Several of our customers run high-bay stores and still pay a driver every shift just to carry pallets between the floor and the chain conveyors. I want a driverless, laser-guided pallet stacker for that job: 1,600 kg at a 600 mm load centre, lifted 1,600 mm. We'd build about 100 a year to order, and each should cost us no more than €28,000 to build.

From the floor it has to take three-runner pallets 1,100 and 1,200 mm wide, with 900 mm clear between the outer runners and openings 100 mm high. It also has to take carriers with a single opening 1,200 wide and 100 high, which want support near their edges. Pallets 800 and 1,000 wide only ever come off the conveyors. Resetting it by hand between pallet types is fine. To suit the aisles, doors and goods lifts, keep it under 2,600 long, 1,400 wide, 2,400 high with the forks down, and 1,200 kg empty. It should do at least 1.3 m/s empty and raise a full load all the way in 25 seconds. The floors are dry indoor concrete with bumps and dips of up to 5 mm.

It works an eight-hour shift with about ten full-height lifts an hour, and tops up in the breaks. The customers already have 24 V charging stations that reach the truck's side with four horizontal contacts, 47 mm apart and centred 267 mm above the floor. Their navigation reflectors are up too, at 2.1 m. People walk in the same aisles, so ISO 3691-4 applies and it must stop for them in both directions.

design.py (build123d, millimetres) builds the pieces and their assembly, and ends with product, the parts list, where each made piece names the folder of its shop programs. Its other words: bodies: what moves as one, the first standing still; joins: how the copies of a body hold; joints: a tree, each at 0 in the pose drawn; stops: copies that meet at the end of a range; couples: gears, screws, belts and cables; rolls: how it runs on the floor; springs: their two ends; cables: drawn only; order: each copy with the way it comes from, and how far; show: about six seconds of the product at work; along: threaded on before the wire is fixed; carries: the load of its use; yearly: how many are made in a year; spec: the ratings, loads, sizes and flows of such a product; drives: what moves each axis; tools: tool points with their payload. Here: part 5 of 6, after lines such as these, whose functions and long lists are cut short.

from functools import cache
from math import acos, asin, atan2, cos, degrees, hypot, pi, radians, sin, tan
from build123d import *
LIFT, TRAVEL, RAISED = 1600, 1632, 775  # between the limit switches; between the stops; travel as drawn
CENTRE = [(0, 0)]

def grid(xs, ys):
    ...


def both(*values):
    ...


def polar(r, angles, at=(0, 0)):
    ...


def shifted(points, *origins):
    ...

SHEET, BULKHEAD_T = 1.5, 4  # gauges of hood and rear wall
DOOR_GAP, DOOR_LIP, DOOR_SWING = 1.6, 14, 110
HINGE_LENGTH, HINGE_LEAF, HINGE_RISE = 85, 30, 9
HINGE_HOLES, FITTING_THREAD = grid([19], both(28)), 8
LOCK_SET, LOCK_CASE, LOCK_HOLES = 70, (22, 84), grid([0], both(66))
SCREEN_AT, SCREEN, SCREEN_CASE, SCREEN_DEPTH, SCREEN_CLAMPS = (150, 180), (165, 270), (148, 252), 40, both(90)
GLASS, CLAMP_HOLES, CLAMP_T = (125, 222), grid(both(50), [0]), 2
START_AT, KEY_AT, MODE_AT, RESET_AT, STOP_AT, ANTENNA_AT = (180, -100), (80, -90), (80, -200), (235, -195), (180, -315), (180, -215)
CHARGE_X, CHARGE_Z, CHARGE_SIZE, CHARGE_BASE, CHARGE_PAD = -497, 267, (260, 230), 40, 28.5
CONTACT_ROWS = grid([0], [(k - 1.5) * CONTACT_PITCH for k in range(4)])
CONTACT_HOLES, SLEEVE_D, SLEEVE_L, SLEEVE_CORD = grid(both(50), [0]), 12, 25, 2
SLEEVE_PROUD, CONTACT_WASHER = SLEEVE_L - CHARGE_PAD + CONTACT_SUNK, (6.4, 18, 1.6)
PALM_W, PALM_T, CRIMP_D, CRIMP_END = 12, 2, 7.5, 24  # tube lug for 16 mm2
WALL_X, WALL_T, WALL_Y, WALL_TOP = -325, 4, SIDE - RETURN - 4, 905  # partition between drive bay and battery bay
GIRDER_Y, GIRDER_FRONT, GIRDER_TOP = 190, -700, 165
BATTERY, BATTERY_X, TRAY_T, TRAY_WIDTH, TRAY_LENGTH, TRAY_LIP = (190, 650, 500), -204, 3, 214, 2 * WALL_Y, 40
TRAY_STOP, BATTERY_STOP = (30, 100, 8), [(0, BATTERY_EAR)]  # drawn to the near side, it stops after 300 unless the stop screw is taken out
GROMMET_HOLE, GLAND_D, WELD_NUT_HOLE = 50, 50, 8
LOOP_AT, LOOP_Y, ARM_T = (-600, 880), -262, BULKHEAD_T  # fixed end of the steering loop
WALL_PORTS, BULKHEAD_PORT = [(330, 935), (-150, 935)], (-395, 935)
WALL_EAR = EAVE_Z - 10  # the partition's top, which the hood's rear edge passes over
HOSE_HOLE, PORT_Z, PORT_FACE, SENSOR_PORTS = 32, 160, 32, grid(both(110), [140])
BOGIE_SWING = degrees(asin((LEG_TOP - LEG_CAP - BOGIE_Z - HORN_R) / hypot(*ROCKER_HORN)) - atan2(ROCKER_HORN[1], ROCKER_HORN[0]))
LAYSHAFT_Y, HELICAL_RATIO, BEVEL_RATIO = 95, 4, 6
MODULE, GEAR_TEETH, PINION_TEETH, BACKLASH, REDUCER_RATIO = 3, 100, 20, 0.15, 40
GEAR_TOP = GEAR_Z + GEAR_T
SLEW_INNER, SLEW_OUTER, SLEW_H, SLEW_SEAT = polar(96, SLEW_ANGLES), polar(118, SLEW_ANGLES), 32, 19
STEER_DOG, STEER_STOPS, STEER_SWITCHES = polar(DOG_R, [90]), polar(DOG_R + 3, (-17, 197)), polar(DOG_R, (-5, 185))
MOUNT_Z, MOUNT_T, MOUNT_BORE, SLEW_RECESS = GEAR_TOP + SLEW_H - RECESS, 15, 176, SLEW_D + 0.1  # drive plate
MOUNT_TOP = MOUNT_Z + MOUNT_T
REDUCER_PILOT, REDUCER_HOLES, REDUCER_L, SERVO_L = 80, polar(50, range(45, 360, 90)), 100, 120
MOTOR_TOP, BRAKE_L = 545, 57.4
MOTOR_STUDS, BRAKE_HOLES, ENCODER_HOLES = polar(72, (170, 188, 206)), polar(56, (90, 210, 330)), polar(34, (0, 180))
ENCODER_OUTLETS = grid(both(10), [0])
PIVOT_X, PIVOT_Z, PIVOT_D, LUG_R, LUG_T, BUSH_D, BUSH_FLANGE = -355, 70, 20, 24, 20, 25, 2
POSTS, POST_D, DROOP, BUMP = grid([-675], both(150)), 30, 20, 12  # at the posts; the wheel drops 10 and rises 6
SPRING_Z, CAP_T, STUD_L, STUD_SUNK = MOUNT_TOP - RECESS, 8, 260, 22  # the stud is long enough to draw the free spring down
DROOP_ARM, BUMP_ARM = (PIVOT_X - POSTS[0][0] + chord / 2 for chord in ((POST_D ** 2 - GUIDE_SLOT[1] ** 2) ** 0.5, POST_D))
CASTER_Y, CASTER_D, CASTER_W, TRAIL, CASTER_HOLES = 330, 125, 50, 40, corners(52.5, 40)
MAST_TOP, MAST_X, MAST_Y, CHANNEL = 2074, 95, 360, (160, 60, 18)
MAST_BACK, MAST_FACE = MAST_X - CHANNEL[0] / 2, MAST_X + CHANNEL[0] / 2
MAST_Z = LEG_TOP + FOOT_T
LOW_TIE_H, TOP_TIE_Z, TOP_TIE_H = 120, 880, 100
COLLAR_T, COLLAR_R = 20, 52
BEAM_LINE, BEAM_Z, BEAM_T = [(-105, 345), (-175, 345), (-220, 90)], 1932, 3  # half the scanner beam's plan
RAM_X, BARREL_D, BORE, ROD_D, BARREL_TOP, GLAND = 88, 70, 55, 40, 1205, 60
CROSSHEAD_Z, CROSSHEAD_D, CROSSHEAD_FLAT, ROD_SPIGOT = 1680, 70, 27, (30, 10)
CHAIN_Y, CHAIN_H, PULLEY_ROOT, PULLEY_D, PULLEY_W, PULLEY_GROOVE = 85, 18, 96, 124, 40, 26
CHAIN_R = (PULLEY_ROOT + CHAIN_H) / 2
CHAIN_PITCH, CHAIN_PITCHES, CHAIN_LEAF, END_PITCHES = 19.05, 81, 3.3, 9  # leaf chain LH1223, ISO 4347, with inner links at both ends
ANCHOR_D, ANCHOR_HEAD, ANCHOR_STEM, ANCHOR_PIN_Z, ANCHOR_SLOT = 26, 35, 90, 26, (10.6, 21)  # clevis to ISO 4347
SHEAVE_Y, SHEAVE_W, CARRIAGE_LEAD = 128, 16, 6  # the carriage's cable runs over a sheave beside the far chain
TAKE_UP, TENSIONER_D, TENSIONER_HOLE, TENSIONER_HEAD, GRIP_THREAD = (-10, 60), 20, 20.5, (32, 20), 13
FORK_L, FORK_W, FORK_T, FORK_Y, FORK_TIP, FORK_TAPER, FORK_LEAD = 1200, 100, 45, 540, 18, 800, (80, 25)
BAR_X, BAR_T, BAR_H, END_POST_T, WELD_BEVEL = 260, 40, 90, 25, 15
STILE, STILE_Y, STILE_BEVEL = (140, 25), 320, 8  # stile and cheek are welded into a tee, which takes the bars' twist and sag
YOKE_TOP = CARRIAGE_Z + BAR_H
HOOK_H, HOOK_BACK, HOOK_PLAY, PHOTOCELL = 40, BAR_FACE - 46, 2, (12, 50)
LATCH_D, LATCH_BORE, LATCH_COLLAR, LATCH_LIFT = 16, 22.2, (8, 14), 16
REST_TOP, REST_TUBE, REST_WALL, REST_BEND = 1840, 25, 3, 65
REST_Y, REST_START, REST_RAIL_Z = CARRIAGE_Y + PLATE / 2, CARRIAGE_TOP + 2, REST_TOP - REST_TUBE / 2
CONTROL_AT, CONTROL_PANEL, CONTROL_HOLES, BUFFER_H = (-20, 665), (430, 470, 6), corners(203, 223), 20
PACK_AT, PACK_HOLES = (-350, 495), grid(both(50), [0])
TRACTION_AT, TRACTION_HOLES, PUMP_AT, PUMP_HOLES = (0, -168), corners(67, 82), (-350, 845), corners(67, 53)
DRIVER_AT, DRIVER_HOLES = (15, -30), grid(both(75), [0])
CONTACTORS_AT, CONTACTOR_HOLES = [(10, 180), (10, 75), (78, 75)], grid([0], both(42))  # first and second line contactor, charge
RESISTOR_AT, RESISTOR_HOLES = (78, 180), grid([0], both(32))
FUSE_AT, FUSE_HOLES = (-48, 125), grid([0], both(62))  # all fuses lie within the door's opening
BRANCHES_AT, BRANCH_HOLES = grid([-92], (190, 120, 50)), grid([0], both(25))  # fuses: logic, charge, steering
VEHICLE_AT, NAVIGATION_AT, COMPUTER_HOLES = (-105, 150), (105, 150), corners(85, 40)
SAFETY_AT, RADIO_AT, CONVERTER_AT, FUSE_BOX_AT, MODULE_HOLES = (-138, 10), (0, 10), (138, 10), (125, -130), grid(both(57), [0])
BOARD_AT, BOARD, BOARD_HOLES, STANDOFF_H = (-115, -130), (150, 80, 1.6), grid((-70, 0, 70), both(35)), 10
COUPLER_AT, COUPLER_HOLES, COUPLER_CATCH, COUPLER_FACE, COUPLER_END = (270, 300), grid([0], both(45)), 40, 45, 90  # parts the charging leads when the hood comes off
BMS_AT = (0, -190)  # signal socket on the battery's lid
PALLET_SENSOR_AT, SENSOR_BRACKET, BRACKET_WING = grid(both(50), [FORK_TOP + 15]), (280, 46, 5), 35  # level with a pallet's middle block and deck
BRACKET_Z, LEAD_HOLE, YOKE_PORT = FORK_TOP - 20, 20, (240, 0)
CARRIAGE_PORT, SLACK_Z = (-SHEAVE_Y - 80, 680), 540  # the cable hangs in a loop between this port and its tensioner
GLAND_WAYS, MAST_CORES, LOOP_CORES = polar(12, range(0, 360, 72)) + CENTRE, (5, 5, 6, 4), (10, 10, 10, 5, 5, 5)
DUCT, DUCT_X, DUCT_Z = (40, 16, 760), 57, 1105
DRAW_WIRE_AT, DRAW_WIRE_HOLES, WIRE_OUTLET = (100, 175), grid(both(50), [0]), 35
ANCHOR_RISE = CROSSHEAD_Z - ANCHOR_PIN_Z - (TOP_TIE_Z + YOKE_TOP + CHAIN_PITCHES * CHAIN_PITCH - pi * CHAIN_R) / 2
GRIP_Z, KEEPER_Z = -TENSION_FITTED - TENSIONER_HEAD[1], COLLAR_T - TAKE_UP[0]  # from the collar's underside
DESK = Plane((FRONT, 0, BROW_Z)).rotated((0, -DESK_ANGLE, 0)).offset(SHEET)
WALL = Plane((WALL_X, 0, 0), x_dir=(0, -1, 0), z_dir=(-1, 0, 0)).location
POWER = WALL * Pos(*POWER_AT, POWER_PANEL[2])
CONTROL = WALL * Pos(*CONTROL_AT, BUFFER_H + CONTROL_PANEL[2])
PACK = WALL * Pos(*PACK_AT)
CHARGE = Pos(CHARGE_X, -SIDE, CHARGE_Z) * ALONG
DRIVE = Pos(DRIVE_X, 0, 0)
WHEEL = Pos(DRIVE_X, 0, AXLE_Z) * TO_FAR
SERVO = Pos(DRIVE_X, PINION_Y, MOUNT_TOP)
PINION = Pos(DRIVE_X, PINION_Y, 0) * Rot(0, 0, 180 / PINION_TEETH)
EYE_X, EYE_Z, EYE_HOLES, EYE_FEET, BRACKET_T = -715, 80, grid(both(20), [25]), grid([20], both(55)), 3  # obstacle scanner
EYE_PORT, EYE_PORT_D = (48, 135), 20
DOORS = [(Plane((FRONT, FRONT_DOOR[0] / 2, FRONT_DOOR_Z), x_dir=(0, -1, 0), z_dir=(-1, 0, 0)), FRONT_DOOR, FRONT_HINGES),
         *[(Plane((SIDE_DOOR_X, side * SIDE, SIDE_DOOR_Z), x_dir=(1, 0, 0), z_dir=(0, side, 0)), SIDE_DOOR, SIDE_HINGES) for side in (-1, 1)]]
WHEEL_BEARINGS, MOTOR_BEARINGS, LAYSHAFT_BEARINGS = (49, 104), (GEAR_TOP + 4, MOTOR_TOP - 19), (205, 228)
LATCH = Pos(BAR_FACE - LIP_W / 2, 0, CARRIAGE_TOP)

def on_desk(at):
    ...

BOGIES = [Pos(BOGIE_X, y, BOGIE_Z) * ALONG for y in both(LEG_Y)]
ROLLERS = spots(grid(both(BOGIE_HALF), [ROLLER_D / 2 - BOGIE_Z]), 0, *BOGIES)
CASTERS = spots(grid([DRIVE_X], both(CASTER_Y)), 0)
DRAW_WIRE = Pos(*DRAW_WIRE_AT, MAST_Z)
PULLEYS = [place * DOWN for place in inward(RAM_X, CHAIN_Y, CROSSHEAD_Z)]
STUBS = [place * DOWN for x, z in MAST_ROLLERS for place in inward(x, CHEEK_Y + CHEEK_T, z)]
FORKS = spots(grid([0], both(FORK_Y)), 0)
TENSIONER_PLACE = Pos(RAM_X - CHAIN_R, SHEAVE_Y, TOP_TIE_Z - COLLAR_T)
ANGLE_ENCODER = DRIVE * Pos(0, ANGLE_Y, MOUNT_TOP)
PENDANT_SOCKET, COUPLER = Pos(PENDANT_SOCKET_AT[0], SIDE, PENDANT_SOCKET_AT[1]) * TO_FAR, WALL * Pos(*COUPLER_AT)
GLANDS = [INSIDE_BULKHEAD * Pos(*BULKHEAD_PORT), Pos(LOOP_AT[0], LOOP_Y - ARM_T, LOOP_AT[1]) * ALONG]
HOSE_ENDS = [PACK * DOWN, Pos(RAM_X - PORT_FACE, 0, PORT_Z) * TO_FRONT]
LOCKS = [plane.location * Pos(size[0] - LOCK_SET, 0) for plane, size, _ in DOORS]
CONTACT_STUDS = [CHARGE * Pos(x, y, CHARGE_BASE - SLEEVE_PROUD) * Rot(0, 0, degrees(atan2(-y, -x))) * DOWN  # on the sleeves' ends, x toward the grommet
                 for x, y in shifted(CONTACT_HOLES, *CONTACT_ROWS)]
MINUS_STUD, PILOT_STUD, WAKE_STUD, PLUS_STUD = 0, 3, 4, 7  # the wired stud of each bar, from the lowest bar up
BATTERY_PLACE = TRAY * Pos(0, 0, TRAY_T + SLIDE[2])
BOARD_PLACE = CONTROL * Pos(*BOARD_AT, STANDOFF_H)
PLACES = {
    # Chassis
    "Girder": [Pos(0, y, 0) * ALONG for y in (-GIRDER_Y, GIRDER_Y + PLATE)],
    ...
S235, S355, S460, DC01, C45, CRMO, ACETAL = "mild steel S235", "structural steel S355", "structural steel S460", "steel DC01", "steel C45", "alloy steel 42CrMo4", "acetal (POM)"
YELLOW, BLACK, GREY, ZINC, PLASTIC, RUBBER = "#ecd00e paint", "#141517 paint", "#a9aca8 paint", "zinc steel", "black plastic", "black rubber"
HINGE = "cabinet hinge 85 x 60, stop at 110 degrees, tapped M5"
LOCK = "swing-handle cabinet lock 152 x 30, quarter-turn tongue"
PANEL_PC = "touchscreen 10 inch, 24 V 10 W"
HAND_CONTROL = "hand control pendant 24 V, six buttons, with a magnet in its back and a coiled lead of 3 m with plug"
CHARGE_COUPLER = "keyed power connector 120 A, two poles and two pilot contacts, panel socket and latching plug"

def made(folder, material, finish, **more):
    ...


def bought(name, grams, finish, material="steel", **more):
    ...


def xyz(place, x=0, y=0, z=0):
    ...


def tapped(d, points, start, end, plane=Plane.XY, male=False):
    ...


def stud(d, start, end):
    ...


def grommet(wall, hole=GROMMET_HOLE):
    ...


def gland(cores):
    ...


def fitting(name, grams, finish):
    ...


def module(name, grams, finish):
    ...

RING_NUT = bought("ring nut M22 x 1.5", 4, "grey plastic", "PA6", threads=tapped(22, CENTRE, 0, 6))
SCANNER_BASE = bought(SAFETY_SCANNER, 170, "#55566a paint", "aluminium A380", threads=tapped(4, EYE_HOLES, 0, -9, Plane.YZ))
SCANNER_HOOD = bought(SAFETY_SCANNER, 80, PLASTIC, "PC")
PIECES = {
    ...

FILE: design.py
    "Cabinet top": made("cabinet_top", DC01, YELLOW),
    "Door strike": made("door_strike", DC01, YELLOW),
    "Shell nut": {"bought": "CLINCH M5"},
    "Shell screw": {"bought": "ISO7380 M5x10"},
    "Front door": made("front_door", DC01, YELLOW),
    "Side door": made("side_door", DC01, YELLOW),
    "Frame leaf": bought(HINGE, 140, BLACK, "zinc", threads=tapped(5, [(-x, y) for x, y in HINGE_HOLES], 0, FITTING_THREAD)),
    "Door leaf": bought(HINGE, 130, BLACK, "zinc", threads=tapped(5, HINGE_HOLES, 0, FITTING_THREAD)),
    "Frame leaf screw": {"bought": "ISO7380 M5x8"},
    "Door leaf screw": {"bought": "ISO7380 M5x8"},
    "Door lock": bought(LOCK, 260, "#c4c2b8 paint", "zinc", threads=tapped(4, LOCK_HOLES, 0, FITTING_THREAD)),
    "Lock tongue": bought(LOCK, 45, ZINC),
    "Lock screw": {"bought": "ISO7380 M4x8"},
    "Touchscreen": bought(PANEL_PC, 900, PLASTIC, "ABS", threads=tapped(4, shifted(CLAMP_HOLES, *grid([0], SCREEN_CLAMPS)), -SCREEN_DEPTH, 12 - SCREEN_DEPTH)),
    "Screen glass": bought(PANEL_PC, 130, "#7d7f9c plastic", "glass"),
    "Screen gasket": bought(PANEL_PC, 5, RUBBER, "rubber EPDM"),
    "Bezel seal": bought(PANEL_PC, 3, RUBBER, "EPDM foam"),
    "Screen clamp": made("screen_clamp", DC01, ZINC),
    "Screen screw": {"bought": "ISO4762 M4x12"},
    "Start button": fitting("one-piece push button for a 22.3 hole, momentary, 24 V", 35, PLASTIC),
    "Mode button": fitting("one-piece push button for a 22.3 hole, latching, 24 V", 35, "#1f5a2a plastic"),
    "Reset button": fitting("one-piece push button for a 22.3 hole, momentary, 24 V", 35, PLASTIC),
    "Key switch": fitting("one-piece key switch for a 22.3 hole, 24 V 10 A", 56, "dark grey plastic"),
    "Emergency stop": fitting("one-piece emergency stop for a 22.3 hole, two NC contacts, 24 V", 51, "red plastic"),
    "Antenna": fitting("whip antenna 2.4 and 5 GHz, panel mount", 60, PLASTIC),
    "Desk nut": RING_NUT,
    "Charging base": made("charging_base", ACETAL, PLASTIC),
    "Charging insulator": made("charging_insulator", ACETAL, "#12904a plastic"),
    "Contact bar": made("contact_bar", "copper", "copper"),
    "Contact screw": {"bought": "ISO10642 M6x45"},
    "Contact sleeve": bought("brass spacer 6.4 x 12 x 25", 17, "brass", "brass C360"),
    "Contact O-ring": {"bought": f"ORING {SLEEVE_D}x{SLEEVE_CORD}"},
    "Contact washer": bought("large brass washer 6.4 x 18 x 1.6, DIN 9021", 3, "brass", "brass C360"),
    "Contact lug": bought("bare ring terminal 16 mm2, M6", 4.9, "tin", "copper"),
    "Contact nut": {"bought": "ISO7040 M6"},
    "Charging screw": {"bought": "ISO4762 M6x60"},
    "Shell grommet": grommet(SHEET),
    "Rail packer": made("rail_packer", S235, BLACK),
    "Bumper rail": made("bumper_rail", S235, BLACK),
    "Side rail screw": {"bought": "ISO7380 M6x16"},
    "Front rail screw": {"bought": "ISO7380 M6x16"},
    "Contact edge": bought("safety contact edge 34 x 25, EPDM, two channels, clip-on foot", 1200, "#2b241c plastic", "rubber EPDM"),
    "Scanner bracket": made("scanner_bracket", S235, BLACK),
    "Bracket screw": {"bought": "ISO4762 M6x12"},
    "Obstacle scanner": SCANNER_BASE,
    "Obstacle hood": SCANNER_HOOD,
    "Obstacle screw": {"bought": "ISO4762 M4x10"},
    # Electrics
    "Battery": bought("LiFePO4 battery pack 24 V 200 Ah, with protection (BMS), thermistor, shunt, CAN, wake input, charge relay, handles and plug 400 A", 80000, "#24407a paint",
                      threads=tapped(8, BATTERY_STOP, 12, 0)),
    "Battery screw": {"bought": "ISO4762 M6x25"},
    "Battery slide": made("battery_slide", ACETAL, "white plastic"),
    "Slide screw": {"bought": "ISO10642 M4x16"},
    "Battery stop screw": {"bought": "ISO4762 M8x20"},
    "Power panel": made("power_panel", "aluminium 5052-H32", "aluminium"),
    "Power panel screw": {"bought": "ISO4762 M6x20"},
    "Traction controller": module("AC traction controller 24 V 200 A, CAN, with brake output and safe torque off", 1700, PLASTIC),
    "Steering driver": module("servo driver 24 V 20 A, 60 A peak, CAN, with safe torque off", 550, "dark grey paint"),
    "Contactor": module("DC contactor 400 A with mirror contact, coil 24 V 10 W", 650, PLASTIC),
    "Precharge resistor": module("precharge resistor 10 ohm, 24 V, in aluminium housing", 40, "aluminium"),
    "Main fuse": module("fuse 400 A, 80 V, in bolt-down holder", 160, "#b0412a plastic"),
    "Logic fuse": module("fuse 10 A, 32 V, in bolt-down holder", 40, "#b0412a plastic"),
    "Charge fuse": module("fuse 100 A, 32 V, in bolt-down holder", 40, "#b0412a plastic"),
    "Steering fuse": module("fuse 40 A, 32 V, in bolt-down holder", 40, "#b0412a plastic"),
    "Power screw": {"bought": "ISO4762 M4x10"},
    "Rubber mount": bought("rubber buffer mount 20 x 20 M6, two studs 18 mm", 23, RUBBER, "rubber with steel studs", threads=stud(6, 0, -18) + stud(6, BUFFER_H, BUFFER_H + 18)),
    "Control panel": made("control_panel", "aluminium 5052-H32", "aluminium"),
    "Control panel nut": {"bought": "ISO7040 M6"},
    "Vehicle controller": module("vehicle controller with logic I/O, 24 V 10 W, CAN and Ethernet", 750, "aluminium"),
    "Navigation computer": module("fanless navigation computer 24 V 25 W", 1100, "dark grey paint"),
    "Safety controller": module("safety controller with six relay channels, contactor and speed monitoring, CANopen Safety, 24 V 5 W", 420, "yellow plastic"),
    "Radio gateway": module("WLAN radio gateway 24 V 5 W", 300, "#3c5a80 paint"),
    "Converter": module("isolated DC-DC converter 24 V to 24 V 200 W", 520, "aluminium"),
    "Fuse box": module("blade fuse box, 8 ways, 32 V 10 A, with return bar", 210, PLASTIC),
    "Control screw": {"bought": "ISO4762 M4x10"},
    "Standoff": bought("hexagon standoff M3 x 10, male and female", 2, "brass", "brass C360", threads=stud(3, 0, -6) + tapped(3, CENTRE, STANDOFF_H, STANDOFF_H - 7)),
    "Output board": made("output_board", "FR4", "green"),
    "Board screw": {"bought": "ISO4762 M3x6"},
    "Hand control": module(HAND_CONTROL, 350, "orange plastic"),
    "Pendant magnet": bought(HAND_CONTROL, 57, "dark grey plastic", "ferrite"),
    "Pendant socket": fitting("panel socket for a 22.3 hole, 12 poles, 24 V, with sealing cap", 30, PLASTIC),
    "Socket nut": RING_NUT,
    "Charge socket": module(CHARGE_COUPLER, 130, "grey plastic"),
    "Charge plug": module(CHARGE_COUPLER, 150, "grey plastic"),
    "Charge socket screw": {"bought": "ISO4762 M4x10"},
    "Pump controller": module("pump motor controller 24 V 200 A, CAN, with enable input and current-controlled valve output", 1100, PLASTIC),
    "Pump controller screw": {"bought": "ISO4762 M4x10"},
    "Fan": bought("axial fan 120 x 120 x 25, 24 V 4 W, 135 m3/h", 160, PLASTIC, "PBT-GF30"),
    "Fan screw": {"bought": "ISO4762 M4x30"},
    "Sounder": module("warning sounder 24 V 3 W", 180, PLASTIC),
    "Sounder screw": {"bought": "ISO4762 M4x8"},
    "Partition grommet": grommet(WALL_T),
    "Mast gland": gland(MAST_CORES),
    "Loop gland": gland(LOOP_CORES),
    "Gland nut": bought("gland locknut M50 x 1.5", 14, PLASTIC, "PA6", threads=tapped(GLAND_D, CENTRE, 0, 10)),
    "Scanner grommet": grommet(BRACKET_T, EYE_PORT_D),
    "Mast grommet": grommet(BULKHEAD_T + round(MAST_BACK), HOSE_HOLE),
    "Bulkhead grommet": grommet(BULKHEAD_T, LEAD_HOLE),
    "Cable duct": bought("self-adhesive cable trunking 40 x 16, 760 long", 170, PLASTIC, "PVC"),
}


def every(*names):
    return [f"{name}-{k + 1}" for name in names for k in range(len(PLACES.get(name, CENTRE)))]


def share(k, parts, *names):
    """The k-th of so many equal runs of each piece's copies."""
    return [copy for name in names for i, copy in enumerate(every(name)) if i * parts // len(every(name)) == k]


def hinge(name, on, at, axis, moves=None, **more):
    return {"name": name, "type": "hinge", "on": on, "moves": moves or name, "at": list(at), "axis": [round(v, 6) for v in axis], **more}


X, Y, Z = (1, 0, 0), (0, 1, 0), (0, 0, 1)
AHEAD, NEAR, BELOW = (-1, 0, 0), (0, -1, 0), (0, 0, -1)
SIDES, DOOR_NAMES, DOOR_LEAVES = ("near", "far"), ("front", "near", "far"), every("Front door", "Side door")
BODIES = {
    "chassis": every("Floor plate"),
    "drive plate": every("Drive plate", "Pivot lug", "Lug tie", "Pivot bush", "Slewing outer ring", "Outer ring screw", "Steering stop", "Steering switch",
                         "Steering reducer", "Steering stator", "Reducer screw", "Steering encoder", "Steering encoder screw"),
    "drive unit": every("Steering gear", "Slewing inner ring", "Inner ring screw", "Steering dog", "Gear housing", "Wheel shaft bearing", "Wheel shaft seal",
                        "Layshaft bearing", "Traction stator", "Motor bearing", "Gear housing screw", "Brake", "Brake screw", "Wheel encoder", "Encoder screw"),
    "pinion": every("Steering pinion", "Steering shaft", "Pinion key", "Pinion set screw", "Pinion end washer", "Pinion end screw"),
    "encoder pinion": every("Encoder pinion"),
    "steering rotor": every("Steering rotor"),
    "drive wheel": every("Wheel shaft", "Drive wheel", "Drive tyre", "Wheel screw"),
    "layshaft": every("Layshaft"),
    "traction rotor": every("Traction rotor", "Brake disc", "Encoder magnet"),
    "ram": every("Cylinder rod", "Piston seal", "Crosshead", "Chain guard", "Crosshead screw", "Pulley bearing inner", "Trunnion circlip", "Sheave hub", "Sheave screw"),
    "cable sheave": every("Cable sheave"),
    "tensioner": every("Cable tensioner", "Tensioner circlip", "Collar gland"),
    "carriage": every("Lower bar", "Upper bar", "End post", "Stile", "Cheek", "Chain yoke", "Roller stub", "Roller cover", "Cable clip", "Cable clip screw",
                      "Sensor bracket", "Sensor grommet", "Yoke grommet", "Junction box", "Junction screw", "Pallet sensor", "Pallet sensor screw",
                      "Backrest hoop", "Backrest foot", "Backrest slat", "Backrest rod", "Backrest sill", "Backrest bolt", "Sill bolt")
    + share(1, 2, "Chain anchor", "Chain end", "Anchor pin", "Anchor clip", "Adjusting nut", "Anchor nut", "Anchor locknut"),
}
SUSPENSION = [degrees(atan2(high + rise, arm) - asin(high / hypot(high + rise, arm)))
              for arm, high, rise in ((DROOP_ARM, MOUNT_Z - PIVOT_Z, -DROOP), (BUMP_ARM, SPRING_Z - PIVOT_Z, BUMP))]  # into a dip, over a bump
LIFT_RANGE = [-RAISED, TRAVEL - RAISED]
FORK_RANGE = [FORK_Y + (FORK_W + REST_TUBE) / 2 - REST_Y, FORK_Y - (FORK_W + SENSOR_BRACKET[0]) / 2]  # inward
JOINTS = [
    hinge("suspension", "chassis", (PIVOT_X, 0, PIVOT_Z), Y, "drive plate", range=SUSPENSION),
    hinge("steering", "drive plate", xyz(DRIVE, z=GEAR_TOP + SLEW_H / 2), Z, "drive unit", range=[-90, 90]),
    hinge("pinion", "drive plate", xyz(SERVO), Z),
    hinge("encoder pinion", "drive plate", xyz(ANGLE_ENCODER), Z),
    hinge("steering rotor", "drive plate", xyz(SERVO, z=REDUCER_L), Z),
    hinge("traction", "drive unit", xyz(WHEEL), Y, "drive wheel"),
    hinge("layshaft", "drive unit", xyz(DRIVE, 0, LAYSHAFT_Y, LAYSHAFT_BEARINGS[1]), Z),
    hinge("traction rotor", "drive unit", xyz(DRIVE, z=MOTOR_BEARINGS[0]), Z),
    {"name": "lift", "type": "slide", "on": "chassis", "moves": "carriage", "at": [MAST_X, 0, YOKE_TOP], "axis": list(Z), "range": LIFT_RANGE},
    {"name": "ram", "type": "slide", "on": "chassis", "moves": "ram", "at": [RAM_X, 0, BARREL_TOP], "axis": list(Z), "range": [v / 2 for v in LIFT_RANGE]},
    hinge("cable sheave", "ram", (RAM_X, SHEAVE_Y, CROSSHEAD_Z), Y),
    {"name": "tensioner", "type": "slide", "on": "chassis", "moves": "tensioner", "at": xyz(TENSIONER_PLACE, z=COLLAR_T / 2), "axis": list(Z), "range": list(TAKE_UP),
     "holds_by": "load"},  # the cable's pull against the spring
]
# The lift is measured at the forks, which the chains move twice as far as the ram.
COUPLES = [
    {"follows": "pinion", "drive": "steering", "ratio": -GEAR_TEETH / PINION_TEETH, "between": every("Steering pinion", "Steering gear")},
    {"follows": "encoder pinion", "drive": "steering", "ratio": -GEAR_TEETH / PINION_TEETH, "between": every("Encoder pinion", "Steering gear")},
    {"follows": "steering rotor", "drive": "pinion", "ratio": REDUCER_RATIO, "between": every("Steering rotor", "Steering shaft"), "unit": True},
    {"follows": "layshaft", "drive": "traction", "ratio": BEVEL_RATIO, "between": every("Layshaft", "Wheel shaft"), "unit": True},
    {"follows": "traction rotor", "drive": "layshaft", "ratio": -HELICAL_RATIO, "between": every("Traction rotor", "Layshaft"), "unit": True},
    {"follows": "ram", "drive": "lift", "ratio": 0.5, "cable": True},
]
STOPS = [
    {"joint": "lift", "at": LIFT_RANGE[0], "between": ["Cheek-1", "Mast foot-1"]},
    {"joint": "lift", "at": LIFT_RANGE[1], "between": ["Cheek-1", "Lift stop-1"]},
    {"joint": "suspension", "at": SUSPENSION[0], "between": ["Drive plate-1", "Spring post-1"]},
    {"joint": "suspension", "at": SUSPENSION[1], "between": ["Drive plate-1", "Spring guide-1"]},
    *[{"joint": "tensioner", "at": end, "between": [stop, "Cylinder collar-1"]} for end, stop in zip(TAKE_UP, every("Tensioner circlip", "Cable tensioner"))],
]
for k, side in enumerate(SIDES):
    BODIES[f"{side} bogie"] = share(k, 2, "Rocker", "Roller axle", "Roller bearing inner", "Roller shim")
    BODIES[f"{side} caster"], BODIES[f"{side} caster wheel"] = share(k, 2, "Caster fork"), share(k, 2, "Caster wheel")
    BODIES[f"{side} pulley"] = share(k, 2, "Chain pulley", "Pulley bearing outer", "Pulley circlip")
    JOINTS += [hinge(f"{side} bogie", "chassis", xyz(BOGIES[k]), Y, range=both(BOGIE_SWING)),
               hinge(f"{side} caster", "chassis", xyz(CASTERS[k], z=GIRDER_TOP - 20), Z),
               hinge(f"{side} caster wheel", f"{side} caster", xyz(CASTERS[k], TRAIL, 0, CASTER_D / 2), Y),
               hinge(f"{side} pulley", "ram", xyz(PULLEYS[k]), Y)]
    fork, latch = f"{side} fork", f"{side} latch"
    BODIES[fork], BODIES[latch] = share(k, 2, "Fork", "Fork photocell", "Latch cap"), share(k, 2, "Fork latch")
    JOINTS += [{"name": fork, "type": "slide", "on": "carriage", "moves": fork, "at": xyz(FORKS[k] * LATCH), "axis": list((Y, NEAR)[k]), "range": FORK_RANGE,
                "after": {latch: LATCH_LIFT}, "holds_by": [*BODIES[latch], "Upper bar-1"]},
               {"name": latch, "type": "slide", "on": fork, "moves": latch, "at": xyz(FORKS[k] * LATCH, z=HOOK_H / 2), "axis": list(Z), "range": [0, LATCH_LIFT]}]
    STOPS += [{"joint": fork, "at": end, "between": [f"Fork-{k + 1}", stop]} for end, stop in zip(FORK_RANGE, every("Backrest hoop", "Sensor bracket"))]
    STOPS += [{"joint": latch, "at": end, "between": share(k, 2, "Fork latch", stop)} for end, stop in ((0, "Fork"), (LATCH_LIFT, "Latch cap"))]
for k in range(4):
    BODIES[f"load roller {k + 1}"] = share(k, 4, "Load roller", "Load tyre", "Roller bearing outer")
    JOINTS += [hinge(f"load roller {k + 1}", f"{SIDES[k // 2]} bogie", xyz(ROLLERS[k]), Y)]
for k, stub in enumerate(STUBS):
    BODIES[f"mast roller {k + 1}"] = [f"Mast roller-{k + 1}"]
    JOINTS += [hinge(f"mast roller {k + 1}", "carriage", xyz(stub, z=28), Y)]
for k, (name, (plane, _, _)) in enumerate(zip(DOOR_NAMES, DOORS)):
    BODIES[f"{name} door"] = [DOOR_LEAVES[k], *share(k, 3, "Door leaf", "Door leaf screw", "Door lock", "Lock screw")]
    BODIES[f"{name} lock"] = share(k, 3, "Lock tongue")
    JOINTS += [hinge(f"{name} door", "chassis", xyz(plane.location, z=HINGE_RISE), -plane.y_dir, range=[0, DOOR_SWING], after={f"{name} lock": 90}),
               hinge(f"{name} lock", f"{name} door", xyz(LOCKS[k]), plane.z_dir, range=[0, 90], holds_by=share(k, 3, "Lock tongue", "Door lock"))]
BODIES["front door"] += every("Hand control", "Pendant magnet")


def joined(how, *pairs):
    """Joins between two pieces, whose copies pair off in order."""
    found = []
    for names in pairs:
        few, many = sorted((every(name) for name in names), key=len)
        found += [[copy, few[k * len(few) // len(many)], how] for k, copy in enumerate(many)]
    return found


# MAG fillet welds on the frames, butt welds dressed flush at the end posts, behind the stiles and under the mast foot;
# each cheek has a fillet of throat 8 on both sides, unbroken over lower bar, stile and upper bar;
# TIG seams, ground flush, on the cabinet; projection welds under the nuts.
# Screws in metal are set with medium threadlocker; those of the mast are class 12.9.
JOINS = joined(
    "weld", *[(name, "Floor plate") for name in ("Bulkhead", "Partition", "Girder", "Leg web", "Leg side", "Caster rib", "Side rim", "Front rim", "Spring post", "Switch post")],
    ("Leg web", "Bulkhead"), ("Leg web", "Partition"), ("Cable arm", "Partition"), ("Partition nut", "Partition"), ("Tray nut", "Battery tray"),
    ("Tray stop", "Battery tray"), ("Girder", "Bulkhead"), ("Girder", "Partition"), ("Caster shelf", "Girder"), ("Caster shelf", "Caster rib"), ("Battery tray", "Girder"),
    ("Stay", "Partition"), ("Stay", "Bulkhead"), ("Leg side", "Leg top"), ("Leg side", "Leg sole"), ("Leg nose", "Leg top"), ("Leg nose", "Leg side"),
    ("Leg side", "Bulkhead"), ("Leg top", "Bulkhead"), ("Cross beam", "Leg top"), ("Pivot lug", "Drive plate"), ("Pivot lug", "Lug tie"), ("Steering stop", "Drive plate"),
    *[(name, "Upright") for name in ("Mast foot", "Mast heel", "Mast lug", "Lower tie", "Upper tie", "Mast head", "Head gusset")],
    ("Lower tie", "Mast foot"), ("Cylinder collar", "Upper tie"), ("Head gusset", "Mast head"),
    *[(name, bar) for name in ("End post", "Stile", "Cheek") for bar in ("Lower bar", "Upper bar")], ("Chain yoke", "Cheek"), ("Chain yoke", "Lower bar"), ("Stile", "Cheek"),
    ("Beam deck", "Beam fascia"), ("Beam soffit", "Beam fascia"), ("Cabinet top", "Cabinet shell"), ("Door strike", "Cabinet shell"),
    ("Sensor bracket", "Lower bar"), ("Backrest foot", "Backrest hoop"), ("Backrest rod", "Backrest hoop"),
    *[("Backrest slat", name) for name in ("Backrest hoop", "Backrest rod", "Backrest sill")])
JOINS += [["Cross beam-1", side, "weld"] for side in every("Leg side")[1:3]]
JOINS += [[stub, f"Cheek-{k % 2 + 1}", "weld"] for k, stub in enumerate(every("Roller stub"))]
JOINS += joined("press", ("Roller bearing inner", "Roller axle"), ("Roller bearing outer", "Load roller"), ("Pivot bush", "Pivot lug"),
                ("Pulley bearing inner", "Crosshead"), ("Pulley bearing outer", "Chain pulley"), ("Pivot pin", "Girder"), ("Shell nut", "Cabinet shell"))
JOINS += [[pin, side, "press"] for pin, side in zip(every("Bogie pin"), every("Leg side")[::3])]
JOINS += [[axle, rocker, "press"] for k in range(2) for axle in share(k, 2, "Roller axle") for rocker in share(k, 2, "Rocker")]
JOINS += joined("snap", ("Bogie circlip", "Bogie pin"), ("Pivot circlip", "Pivot pin"), ("Trunnion circlip", "Crosshead"), ("Pulley circlip", "Chain pulley"),
                ("Anchor clip", "Anchor pin"), ("Tensioner circlip", "Cable tensioner"), ("Contact edge", "Bumper rail"), ("Charge plug", "Charge socket"))
JOINS += joined("linked", ("Chain end", "Anchor pin")) + joined("magnet", ("Pendant magnet", "Front door"))
JOINS += joined("glue", ("Encoder magnet", "Traction rotor")) + [["Cable duct-1", "Upright-2", "glue"]]


# ---- Order of assembly; each weldment is painted before the next parts go on
def put(copies, way=None, travel=60):
    copies = ([copies] if copies.startswith("@") else every(copies)) if isinstance(copies, str) else copies
    return {"put": copies, "from": [round(v, 6) for v in way], "travel": travel} if way is not None else {"put": copies}


def in_turn(way, travel, *names):
    return [put(name, way, travel) for name in names]


def from_sides(travel, *names, ways=(NEAR, Y)):
    """Odd copies come from one side, even ones from the other."""
    return [put([copy for name in names for copy in every(name)[k::2]], way, travel) for k, way in enumerate(ways)]


def group(name, *steps):
    return {"group": name, "steps": list(steps)}


def bogie_steps(k):
    steps = []
    for n in (2 * k, 2 * k + 1):
        steps.append(group(f"roller {n + 1}", put(share(n, 4, "Load roller", "Load tyre")),
                           put(share(2 * n, 8, "Roller bearing inner", "Roller bearing outer"), NEAR), put(share(n, 4, "Roller axle"), Y, 100),
                           put(share(2 * n + 1, 8, "Roller bearing inner", "Roller bearing outer"), Y),
                           put(share(2 * n, 8, "Roller shim"), NEAR), put(share(2 * n + 1, 8, "Roller shim"), Y)))
    return [*steps, group(f"bogie {k + 1}", put(share(2 * k, 4, "Rocker")), put(f"@roller {2 * k + 1}", Y, 100), put(f"@roller {2 * k + 2}", Y, 100),
                          put(share(2 * k + 1, 4, "Rocker"), Y)), put(f"@bogie {k + 1}", BELOW, 120)]


def anchor_steps(k):
    return [group(f"anchor {k + 1}", put(share(k, 4, "Chain anchor")), put(share(k, 4, "Chain end"), Z), put(share(k, 4, "Anchor pin"), Y),
                  put(share(k, 4, "Anchor clip"), AHEAD), put(share(k, 4, "Adjusting nut"), BELOW, 80)),
            put(f"@anchor {k + 1}", Z, 200)]


def door_steps(k):
    out = DOORS[k][0].z_dir
    return [group(f"door {k + 1}", put([DOOR_LEAVES[k]]), put(share(k, 3, "Door lock"), out), put(share(k, 3, "Lock screw"), -out),
                  *[put(share(n, 6, "Door leaf", "Frame leaf"), out) for n in (2 * k, 2 * k + 1)],
                  put(share(k, 3, "Door leaf screw"), -out)),
            put(f"@door {k + 1}", out), put(share(k, 3, "Frame leaf screw"), -out), put(share(k, 3, "Lock tongue"), -out)]


ORDER = [
    group("tray", put("Battery tray"), put("Tray nut", BELOW), put("Tray stop", Z)),
    group("partition", put("Partition"), put("Partition nut", X), put("Cable arm", AHEAD)),
    put("Floor plate"), *in_turn(Z, 400, "Girder", "Leg web", "Caster rib", "Caster shelf", "Side rim", "Front rim", "Spring post", "Switch post", "@tray"),
    *in_turn(Z, 1000, "Bulkhead", "@partition"), *from_sides(80, "Stay"),
    *[step for k, side in enumerate(SIDES) for step in (
        group(f"{side} leg", put(share(k, 2, "Leg top")), *[put(share(k, 2, name), BELOW, 100) for name in ("Leg side", "Leg nose", "Leg sole")]),
        put(f"@{side} leg", X))],
    put("Cross beam", Z, 1000),
    *bogie_steps(0), *bogie_steps(1), *from_sides(130, "Bogie pin"), *from_sides(20, "Bogie circlip", ways=(Y, NEAR)),
    *[put(share(k, 2, "Caster plate", "Caster fork", "Caster wheel"), BELOW, 180) for k in range(2)],
    # Each caster is swivelled aside for the key.
    *[{"put": every("Caster screw")[k::2], "path": [[0, 0, -27], [0, 12 * side, 0], [0, 0, -170]]} for k, side in enumerate((-1, 1))],
    *in_turn(Z, 150, "Scanner bracket", "Bracket screw"), put(every("Obstacle scanner", "Obstacle hood"), AHEAD), *in_turn(X, 60, "Obstacle screw", "Scanner grommet", "Door switch"),
    group("pivot frame", put("Lug tie"), *from_sides(40, "Pivot lug")),
    group("drive plate", put("Drive plate"), put("@pivot frame", BELOW), *from_sides(40, "Pivot bush"),
          put(every("Steering reducer", "Steering shaft", "Steering stator", "Steering rotor"), Z, 100), put("Reducer screw", Z, 30),
          put("Pinion key", Plane(PINION).x_dir, 15), put("Steering pinion", BELOW), put("Pinion set screw", -Plane(PINION).x_dir, 15),
          *in_turn(BELOW, 30, "Pinion end washer", "Pinion end screw"), *in_turn(Z, 60, "Steering stop", "Steering switch"),
          put(every("Steering encoder", "Encoder pinion"), Z, 100), put("Steering encoder screw", Z, 30)),
    group("drive", put(every("Gear housing", "Wheel shaft", "Wheel shaft bearing", "Wheel shaft seal", "Layshaft", "Layshaft bearing", "Traction stator",
                             "Traction rotor", "Motor bearing")),
          put("Steering gear", Z, 350), put("Gear housing screw", BELOW), put(every("Drive wheel", "Drive tyre"), NEAR, 200), put("Wheel screw", NEAR),
          put(every("Slewing inner ring", "Slewing outer ring"), Z, 350),
          *in_turn(Z, 350, "Inner ring screw", "Steering dog", "@drive plate", "Outer ring screw"), put(every("Brake", "Brake disc"), Z, 100),
          *in_turn(Z, 100, "Brake screw", "Encoder magnet", "Wheel encoder", "Encoder screw")),
    put("@drive", Z, 1050),
    *[{"put": [copy], "path": [[0, 0, 135], [0, 400 * side, 0]]} for copy, side in zip(every("Pivot shim"), (-1, 1))], *from_sides(340, "Pivot pin"),
    *[{"put": [copy], "path": [[0, -12 * side, 0], [-24, 0, 0], [0, 0, 135], [-54, 0, 0], [0, 400 * side, 0]]} for copy, side in zip(every("Pivot circlip"), (-1, 1))],
    *in_turn(Z, 260, "Spring stud", "Spring guide", "Drive spring", "Spring cap", "Spring nut", "Spring locknut"),
    group("carriage", put("Lower bar"), *in_turn(Z, 400, "End post", "Stile", "Upper bar"), *in_turn(AHEAD, 260, "Cheek", "Chain yoke"),
          put("Sensor bracket", BELOW), *[step for name in ("Roller stub", "Mast roller", "Roller cover") for step in from_sides(60, name)],
          *in_turn(Z, 60, "Yoke grommet", "Junction box", "Junction screw"),
          *in_turn(X, 60, "Sensor grommet", "Pallet sensor", "Pallet sensor screw", "Cable clip", "Cable clip screw"), *anchor_steps(2), *anchor_steps(3),
          *[put(share(1, 2, name), BELOW) for name in ("Anchor nut", "Anchor locknut")]),
    *[group(f"pulley {k + 1}", put(share(k, 2, "Chain pulley")), put(share(k, 2, "Pulley bearing inner", "Pulley bearing outer"), way),
            put(share(k, 2, "Pulley circlip"), way)) for k, way in enumerate((NEAR, Y))],
    group("crosshead", put("Crosshead"), put("@pulley 1", NEAR), put("@pulley 2", Y), *from_sides(20, "Trunnion circlip"),
          put(every("Sheave hub", "Cable sheave"), Y), put("Sheave screw", Y)),
    group("rear scanner", put("Rear bracket"), put(every("Rear scanner", "Rear hood"), X), put("Rear scanner screw", AHEAD)),
    group("mast", put("Mast foot"), put("Upright", Z), put("Mast heel", X), *in_turn(AHEAD, 200, "Lower tie", "Upper tie", "Mast head", "Mast lug"),
          *in_turn(BELOW, 60, "Cylinder collar", "Head gusset"), *in_turn(AHEAD, 30, "Lug washer", "Lug screw"),
          group("tensioner", put("Cable tensioner"), put("Collar gland", BELOW), put("Tensioner spring", Z, 160)), put("@tensioner", BELOW), put("Tensioner circlip", Z, 20),
          *in_turn(Z, 60, "Draw-wire encoder", "Draw-wire screw", "@rear scanner", "Rear bracket screw"),
          *[put(share(k, 2, name), way) for k, way in enumerate((Z, BELOW)) for name in ("Lift switch", "Lift switch screw")],
          *anchor_steps(0), *anchor_steps(1), *[put(share(0, 2, name), BELOW) for name in ("Anchor nut", "Anchor locknut")],
          put(every("Cylinder barrel", "Cylinder rod", "Piston seal", "Rod wiper"), Z, 1950), put("Cylinder screw", BELOW),
          put("@carriage", Z, 1200), *in_turn(Z, 450, "Lift stop", "Lift stop screw", "@crosshead", "Chain guard", "Crosshead screw")),
    put("@mast", X, 1300), put("Tie bolt", AHEAD, 40), *in_turn(Z, 100, "Heel bolt", "Foot bolt"),
    {"put": ["Hose end-2"], "path": [[-90, 0, 0], [0, 0, 900]]}, *in_turn(AHEAD, 40, "Mast grommet", "Bulkhead grommet"), put("Cable duct", Y, 30),
    *from_sides(130, "Fork", "Fork photocell"), *from_sides(60, "Fork latch", "Latch cap", ways=(Z, Z)),
    group("backrest", put("Backrest hoop"), *in_turn(BELOW, 100, "Backrest foot"),
          group("grille", put("Backrest sill"), put("Backrest slat", Z), put("Backrest rod", Y, 1100)), put("@grille", BELOW, 1000)),
    put("@backrest", Z, 1200), *from_sides(40, "Backrest bolt"), put("Sill bolt", Z),
    put("Power pack", AHEAD, 460), put("Power pack screw", X, 30), put(["Hose end-1"], X, 40),
    *in_turn(AHEAD, 150, "Fan", "Fan screw", "Sounder", "Sounder screw"), put("Muting switch", AHEAD, 40),
    *in_turn(AHEAD, 30, "Charge socket", "Charge socket screw", "Charge plug"),
    put("Mast gland", AHEAD), put(["Gland nut-1"], X), put("Loop gland", NEAR), put(["Gland nut-2"], Y),
    *in_turn(AHEAD, 40, "Partition grommet", "Rubber mount", "Pump controller", "Pump controller screw"),
    group("power panel", put("Power panel"), *in_turn(AHEAD, 80, "Traction controller", "Steering driver", "Contactor", "Precharge resistor", "Main fuse",
                                                      "Logic fuse", "Charge fuse", "Steering fuse", "Power screw")),
    group("control panel", put("Control panel"), *in_turn(AHEAD, 80, "Standoff", "Output board", "Board screw", "Vehicle controller", "Navigation computer",
                                                          "Safety controller", "Radio gateway", "Converter", "Fuse box", "Control screw")),
    put("@power panel", NEAR, 300), {"put": ["@control panel"], "path": [[-20, 0, 0], [0, 0, 650]]},
    *in_turn(AHEAD, 30, "Power panel screw", "Control panel nut"),
    put("Battery slide", NEAR, 950), put("Slide screw", Z, 30), put("Battery", NEAR, 880), put("Battery screw", Z, 30),
    {"put": every("Battery stop screw"), "path": [[0, 0, 30], [0, 150, 0]]},
    group("charging block", put("Charging insulator"), *in_turn(NEAR, 60, "Contact bar", "Contact screw"),
          *in_turn(Y, 60, "Contact sleeve", "Contact O-ring", "Contact washer", "Contact lug", "Contact nut", "Charging base")),

    group("cabinet", put("Cabinet shell"), put("Shell nut", AHEAD, 20),
          *[put(share(k, 3, "Door strike"), -plane.z_dir) for k, (plane, _, _) in enumerate(DOORS)], put("Cabinet top", Z),
          put(every("Touchscreen", "Bezel seal", "Screen gasket", "Screen glass"), DESK.z_dir), *in_turn(-DESK.z_dir, 60, "Screen clamp", "Screen screw"),
          *in_turn(DESK.z_dir, 60, "Start button", "Mode button", "Reset button", "Key switch", "Emergency stop", "Antenna"), put("Desk nut", -DESK.z_dir),
          *in_turn(NEAR, 60, "Shell grommet", "@charging block"), put("Charging screw", Y, 80), *door_steps(0), *door_steps(1), *door_steps(2),
          put("Pendant socket", Y), put("Socket nut", NEAR), put(every("Hand control", "Pendant magnet"), X)),
    group("scanner beam", put("Beam fascia"), put("Beam deck", Z), put("Beam soffit", BELOW), put("Scanner seat", Z), put("Seat screw", BELOW, 100),
          put(every("Status lamp", "Status dome"), BELOW), put(every("Blue spot", "Blue lens"), BELOW), put("Lamp nut", Z, 20),
          put(every("Navigation scanner", "Scanner head"), Z), put("Scanner screw", Z)),
    put("@scanner beam", AHEAD, 120), put("Beam screw", Z),
    put("@cabinet", AHEAD, 800),  # slides on along the floor plate, and off the finished truck the same way
    put("Shell screw", X, 30), *in_turn(AHEAD, 800, "Rail packer", "Bumper rail"), put("Front rail screw", AHEAD, 30), *from_sides(30, "Side rail screw"),
    put("Contact edge", AHEAD, 800),
]


# ---- Cables, hose and chains
def cable(d, finish, *way):
    """A cable along corner points, bent at four diameters. A body's name among them holds the points after it."""
    body, points = "chassis", []
    for step in way:
        if isinstance(step, str):
            body = step
        else:
            points.append((body, Vector(*step)))
    legs = [b - a for (_, a), (_, b) in zip(points, points[1:])]
    room = [leg.length * (0.95 if k in (0, len(legs) - 1) else 0.49) for k, leg in enumerate(legs)]
    through = [(*points[0], legs[0])]
    for k, (body, corner) in enumerate(points[1:-1]):
        back = min(4 * d * max(tan(radians(legs[k].get_angle(legs[k + 1])) / 2), 0.5), room[k], room[k + 1])
        through += [(body, corner - legs[k].normalized() * back, legs[k]), (body, corner + legs[k + 1].normalized() * back, legs[k + 1])]
    through.append((*points[-1], legs[-1]))
    return {"d": d, "finish": finish, "through": [[body, [round(v, 1) for v in p], [round(v, 3) for v in leg.normalized()]] for body, p, leg in through]}


def on(panel, at, x, y, z):
    return xyz(panel, at[0] + x, at[1] + y, z)


def lead(terminal, x):
    """From a terminal on the partition straight out to the wiring plane x."""
    return [terminal, (x, *terminal[1:])]


def hop(d, finish, a, b, x, *between):
    return cable(d, finish, *lead(a, x), *[(x, y, z) for y, z in between], *lead(b, x)[::-1])


def to_rear(terminal, k):
    """Through the signal port, in its k-th place, into the battery bay."""
    y, z = SIGNAL_WAYS[k]
    return [*lead(terminal, SIGNAL_X), (SIGNAL_X, y, z), (-260, y, z)]


def to_mast(terminal, k):
    """On through the bulkhead, to the outside of the far upright."""
    _, y, z = xyz(GLANDS[0], *GLAND_WAYS[k])
    return [*to_rear(terminal, k), (-90, y, z), (DUCT_X + 8 * (k - 1.5), y, z)]


def up_the_mast(terminal, k):
    x, y, z = DUCT_X + 8 * (k - 1.5), MAST_Y + DUCT[1] / 2, BEAM_Z - 50 + 8 * k
    return [*to_mast(terminal, k), (x, y, TOP_TIE_Z + 200), (x, y, z), (-15, y, z)]


def to_desk(terminal, at, depth, *between):
    return [*lead(terminal, -470), *between, xyz(on_desk(at), z=-depth - 45), xyz(on_desk(at), z=-depth)]


def steering_loop(k, terminal, end, *between):
    """Through the k-th way of the gland on the cable arm, then free to the steered motor."""
    x, _, z = xyz(GLANDS[1], *GLAND_WAYS[k])
    return cable(LOOP_CORES[k], ORANGE if k < 3 else GREY_LEAD, *lead(terminal, x), *[(x, *point) for point in between],
                 (x, LOOP_Y - 120, z), (x, LOOP_Y + 70, z), "drive unit", (*end[:2], z - 50), end)


def over_the_ram(y):
    return [["ram", [RAM_X - CHAIN_R, y, CROSSHEAD_Z], list(Z)], ["ram", [RAM_X, y, CROSSHEAD_Z + CHAIN_R], list(X)],
            ["ram", [RAM_X + CHAIN_R, y, CROSSHEAD_Z], list(BELOW)]]


def to_carriage(terminal):
    """Through the bulkhead, in a slack loop to the tensioner's gland, and over the sheave: its length stays the same over the whole lift."""
    x, y, z = RAM_X - CHAIN_R, -CARRIAGE_PORT[0], CARRIAGE_PORT[1]
    run = cable(CARRIAGE_LEAD, PLASTIC, *to_rear(terminal, 4), (-60, y, PORT_TOP), (-60, y, z), (x, y, z), (x, y, SLACK_Z), (x, SHEAVE_Y, SLACK_Z),
                "tensioner", xyz(TENSIONER_PLACE, z=GRIP_Z))
    run["through"] += [*over_the_ram(SHEAVE_Y), ["carriage", [RAM_X + CHAIN_R, SHEAVE_Y, YOKE_TOP + 56], list(BELOW)]]
    return run


def from_bar(d, finish, k, start, pole):
    """From a charging bar's stud, through the shell's grommet, to its pole of the charge plug."""
    x, y = (v / 7 for v in shifted(CONTACT_HOLES, *CONTACT_ROWS)[k])
    rise = CONTACT_WASHER[2] + CRIMP_D / 2
    return cable(d, finish, xyz(CONTACT_STUDS[k], start, 0, rise), xyz(CHARGE, x, y, CHARGE_BASE - SLEEVE_PROUD - rise), xyz(CHARGE, x, y, -60),
                 xyz(COUPLER, *pole, COUPLER_END + 70), xyz(COUPLER, *pole, COUPLER_END))


def from_socket(pole, x):
    """Out of the charge socket's upper end, to the wiring plane x."""
    outlet, bend = (xyz(COUPLER, pole[1] / 2, y, 22 + pole[0]) for y in (37, 65))
    return [outlet, *lead(bend, x)]


def to_bms(x, step):
    """From the wiring plane x through the power port, above or below the battery's leads."""
    return [(x, PORT_Y, PORT_TOP + step), (BATTERY_X - 60, PORT_Y, PORT_TOP + step), *BMS]


RED, GREY_LEAD, ORANGE = "red rubber", "grey plastic", "orange plastic"
POWER_X, SIGNAL_X, BEHIND_MOTOR_X = -445, -430, -420
BOARD_INPUTS, BOARD_SUPPLY = (0, 24), (-52, 24)
BOARD_OUTPUTS = grid([19 * (k - 3) for k in range(7)], [-14])
OUT = dict(zip(("valve", "fan", "sounder", "lamp", "spot", "line1", "line2"), (xyz(BOARD_PLACE, x, y, 12) for x, y in BOARD_OUTPUTS)))
FUSE_IN, FUSE_OUT = (on(POWER, FUSE_AT, 0, y, 40) for y in both(31))
(FIRST_OUT, FIRST_IN), (SECOND_OUT, SECOND_IN), (CHARGE_IN, CHARGE_OUT) = ([on(POWER, at, 0, y, 68) for y in both(20)] for at in CONTACTORS_AT)
FIRST_COIL, SECOND_COIL, CHARGE_COIL = (on(POWER, at, -22, 0, 55) for at in CONTACTORS_AT)
MIRRORS = [on(POWER, at, 22, 0, 55) for at in CONTACTORS_AT[:2]]
PRECHARGE = [on(POWER, RESISTOR_AT, 0, y, 26) for y in both(20)]
B_PLUS, B_MINUS = (on(POWER, TRACTION_AT, x, 60, 62) for x in both(36))
TRACTION_IO, PUMP_IO = ([on(panel, at, x, 0, 62) for x in (-18, -6, 6, 18)] for panel, at in ((POWER, TRACTION_AT), (WALL, PUMP_AT)))
DRIVER_CAN, DRIVER_SUPPLY, DRIVER_MOTOR, DRIVER_SENSE = (on(POWER, DRIVER_AT, x, y, 48) for y in (28, -28) for x in both(45))
ENABLES = [TRACTION_IO[3], on(POWER, DRIVER_AT, 0, 28, 48), PUMP_IO[3]]  # each drive's plug for logic supply and torque off
VEHICLE, NAVIGATION = ([on(CONTROL, at, x, -40, z) for x in (-54, -18, 18, 54)] for at, z in ((VEHICLE_AT, 48), (NAVIGATION_AT, 58)))
RADIO, CONVERTER, FUSES = ([on(CONTROL, at, x, y, z) for y in (row, -row) for x in (-32, 0, 32)] for at, row, z in (
    (RADIO_AT, 30, 36), (CONVERTER_AT, 40, 43), (FUSE_BOX_AT, 30, 40)))
SAFETY = dict(zip(("pendant", "vehicle", "valve", "rear", "height", "muting", "desk", "brake", "coils",
                   "front", "steering", "door", "board", "carriage", "speed", "supply", "enable", "mirrors"),
                  (on(CONTROL, SAFETY_AT, x, y, 53) for y in (40, -40) for x in range(-36, 37, 9))))
SIGNAL_WAYS = shifted(polar(14, range(0, 360, 36)) + polar(5, (0, 180)), (-WALL_PORTS[1][0], WALL_PORTS[1][1]))
MINUS_POLE, PLUS_POLE, PILOT_POLE, WAKE_POLE = grid([0], both(20)) + grid(both(8), [0])
BMS = [xyz(BATTERY_PLACE, *BMS_AT, BATTERY[2] + z) for z in (120, 25)]
PORT_Y, PORT_TOP = -WALL_PORTS[0][0], WALL_PORTS[0][1]
LOGIC_FUSE, CHARGE_FUSE, STEERING_FUSE = ([on(POWER, at, 0, y, 28) for y in both(11)] for at in BRANCHES_AT)
CHAIN_START, LEAD_X = ANCHOR_RISE + ANCHOR_PIN_Z + END_PITCHES * CHAIN_PITCH, BAR_X + STILE[1] + 6

# Battery rail, 24 V, 400 A (238 A rated, 393 A peak; leads of 70 mm2, laminated straps on the panel):
# battery - main fuse - two line contactors in series - B+; B- returns to the battery.
#   The first contactor closes half a second early, and charges the drives through the resistor across the second.
#   Traction motor 80 A, 200 A peak; brake 1.3 A; wheel encoder: traction controller, by the steering loop.
#   Steering servo 20 A, 55 A peak; its encoder and two switches: steering driver, behind a fuse of 40 A.
#   Pump motor 130 A; proportional lowering valve 0.8 A: pump controller, which ramps both and gives the creep speeds.
#   Outer charging bars 80 A: charge plug, charge contactor and a fuse of 100 A. The battery's BMS alone works this contactor's coil.
#   The BMS sends state of charge, cell temperatures, current limits and a warning before it cuts off to the vehicle controller (CAN),
#   which sets the station's current over one inner bar. The other brings the station's 24 V to BMS and coil, so a flat truck charges too.
# Logic rail, 24 V, 8 A: main fuse - fuse of 10 A - key switch - converter - fuse box - controllers, the three drives, radio and output board.
#   Output board, 0.7 A a channel, each with its own fuse of 1 A and a current-limited switch: seat valve, fan, sounder, both lamps, both line contactors.
#   Lift switches, buttons, touchscreen, pendant socket: vehicle controller.
#   Navigation scanner: navigation computer. Pallet sensors: safety controller, by the carriage's cable.
# Stop circuit: stop button, contact edge, front and rear scanner, both fork tips, door switch, the pendant's enabling button - safety controller.
#   It breaks both line contactors' coils, each drive's enable, the brake's feed and the seat valve's, and resets only when both mirror contacts have closed.
#   All three motors are then dead, the brake closes and the forks stay where they are.
#   It reads speed and direction (the wheel encoder's second output), steering angle (steering encoder) and fork height (draw-wire encoder) itself,
#   chooses the scanners' fields from them, and trips on overspeed or if the angle differs from the servo's.
#   It mutes the rear scanner only while muting switch and draw-wire both show under 220 of lift, and then trips above 0.3 m/s with the forks leading.
#   Under 220 it also bars forks-first travel with a pallet aboard, which the pallet sensors show.
# Red and black rubber cables and the traction motor's three orange phase leads are single cores; most others carry both poles and their signals.
CABLES = [
    # Leaf chains, 49 kN for 9 of load: the 63 pitches that run over the pulleys are drawn as cords
    *[{"d": CHAIN_H, "finish": "blackened steel", "through": [["chassis", [RAM_X - CHAIN_R, y, TOP_TIE_Z + CHAIN_START], list(Z)], *over_the_ram(y),
                                                              ["carriage", [RAM_X + CHAIN_R, y, YOKE_TOP + CHAIN_START], list(BELOW)]]} for y in both(CHAIN_Y)],
    # The height encoder's wire, which its drum pays out
    cable(1, "steel", xyz(DRAW_WIRE, WIRE_OUTLET, 0, 48), "carriage", xyz(DRAW_WIRE, WIRE_OUTLET, 0, YOKE_TOP - MAST_Z)),
    # Pressure hose DN8, G3/8 ends
    cable(15, RUBBER, xyz(HOSE_ENDS[0], z=28), (-70, -PACK_AT[0], PACK_AT[1]), (-70, 0, PORT_Z), xyz(HOSE_ENDS[1], z=28)),
    # Battery rail
    *[cable(15, finish, xyz(BATTERY_PLACE, 0, 15 * side - 260, 525), (BATTERY_X, PORT_Y + 9 * side, PORT_TOP), (x, PORT_Y + 9 * side, PORT_TOP),
            *lead(terminal, x)[::-1]) for finish, terminal, x, side in ((RED, FUSE_IN, -475, 1), (RUBBER, B_MINUS, -475, -1))],
    *[hop(8, RED, a, b, POWER_X) for a, b in ((FUSE_OUT, FIRST_IN), (FIRST_OUT, SECOND_IN), (SECOND_OUT, B_PLUS))],
    hop(4, RED, SECOND_IN, PRECHARGE[1], SIGNAL_X), hop(4, RED, PRECHARGE[0], SECOND_OUT, SIGNAL_X),
    *[hop(11, finish, terminal, on(WALL, PUMP_AT, u, 40, 62), x, (terminal[1], WALL_EAR - 12), (-PUMP_AT[0] - u, WALL_EAR - 12))
      for finish, terminal, x, u in ((RED, SECOND_OUT, -460, 25), (RUBBER, B_MINUS, -495, -25))],
    *[cable(11, finish, *lead(on(WALL, PUMP_AT, u, -40, 62), WALL_X - 105), xyz(PACK, u, 262, 105)) for finish, u in ((RED, 25), (RUBBER, -25))],
    from_bar(9, RED, PLUS_STUD, CRIMP_END, PLUS_POLE), from_bar(9, RUBBER, MINUS_STUD, CRIMP_END, MINUS_POLE),
    from_bar(4, GREY_LEAD, PILOT_STUD, PALM_W / 2, PILOT_POLE), from_bar(4, GREY_LEAD, WAKE_STUD, PALM_W / 2, WAKE_POLE),
    cable(9, RED, *from_socket(PLUS_POLE, -505), *lead(CHARGE_IN, -505)[::-1]),
    hop(9, RED, CHARGE_OUT, CHARGE_FUSE[1], POWER_X), hop(9, RED, CHARGE_FUSE[0], FUSE_OUT, -460),
    cable(9, RUBBER, *from_socket(MINUS_POLE, -520), *lead(B_MINUS, -520)[::-1]),
    cable(4, GREY_LEAD, *from_socket(PILOT_POLE, -460), (-460, -COUPLER_AT[0], 760), *lead(VEHICLE[3], -460)[::-1]),
    cable(4, GREY_LEAD, *from_socket(WAKE_POLE, SIGNAL_X), *to_bms(SIGNAL_X, -14)), cable(5, GREY_LEAD, *lead(CHARGE_COIL, SIGNAL_X), *to_bms(SIGNAL_X, 14)),
    cable(5, "blue plastic", *to_rear(VEHICLE[2], 10), *BMS),
    hop(6, RED, B_PLUS, STEERING_FUSE[0], SIGNAL_X), hop(6, RED, STEERING_FUSE[1], DRIVER_SUPPLY, SIGNAL_X),
    hop(6, RUBBER, B_MINUS, DRIVER_SUPPLY, SIGNAL_X),
    # Steering loop: three phases, brake, the encoder's two outputs
    *[steering_loop(k, on(POWER, TRACTION_AT, 36 * (1 - k), -60, 62), xyz(DRIVE, x, y, MOTOR_TOP + 22)) for k, (x, y) in enumerate(MOTOR_STUDS)],
    hop(5, GREY_LEAD, TRACTION_IO[1], SAFETY["brake"], BEHIND_MOTOR_X),
    steering_loop(3, SAFETY["brake"], xyz(DRIVE, -50, 0, MOTOR_TOP + BRAKE_L), (LOOP_Y - 120, 780)),
    steering_loop(4, TRACTION_IO[2], xyz(DRIVE, *ENCODER_OUTLETS[0], MOTOR_TOP + BRAKE_L + 38)),
    steering_loop(5, SAFETY["speed"], xyz(DRIVE, *ENCODER_OUTLETS[1], MOTOR_TOP + BRAKE_L + 38), (SAFETY["speed"][1], 730), (LOOP_Y - 120, 795)),
    # Steering servo, its encoder and switches; steering encoder
    cable(5, "yellow plastic", *lead(SAFETY["steering"], -470), "drive plate", xyz(ANGLE_ENCODER, z=130), xyz(ANGLE_ENCODER, z=72)),
    *[cable(d, finish, *lead(terminal, POWER_X - 15), "drive plate", xyz(SERVO, x, 0, REDUCER_L + SERVO_L + 50), xyz(SERVO, x, 0, REDUCER_L + SERVO_L + 12))
      for d, finish, terminal, x in ((8, ORANGE, DRIVER_MOTOR, 14), (5, GREY_LEAD, DRIVER_SENSE, -14))],
    *[cable(4, GREY_LEAD, *lead(DRIVER_SENSE, SIGNAL_X), (SIGNAL_X, -110, 415), "drive plate", xyz(DRIVE, x, -110, 415), xyz(DRIVE, x, y, 415),
            xyz(DRIVE, x, y, MOUNT_TOP + 20)) for x, y in STEER_SWITCHES],
    # Logic rail
    hop(4, RED, FUSE_OUT, LOGIC_FUSE[1], SIGNAL_X),
    cable(4, RED, *to_desk(LOGIC_FUSE[0], KEY_AT, 45)), cable(4, RED, *to_desk(CONVERTER[1], KEY_AT, 45)), hop(4, RUBBER, CONVERTER[2], B_MINUS, SIGNAL_X),
    hop(6, GREY_LEAD, CONVERTER[5], FUSES[2], SIGNAL_X),
    *[hop(5, GREY_LEAD, FUSES[k], terminal, SIGNAL_X) for k, terminal in ((0, VEHICLE[3]), (1, NAVIGATION[2]), (5, RADIO[5]))],
    *[hop(5, GREY_LEAD, FUSES[k], terminal, BEHIND_MOTOR_X) for k, terminal in ((3, xyz(BOARD_PLACE, *BOARD_SUPPLY, 12)), (4, SAFETY["supply"]))],
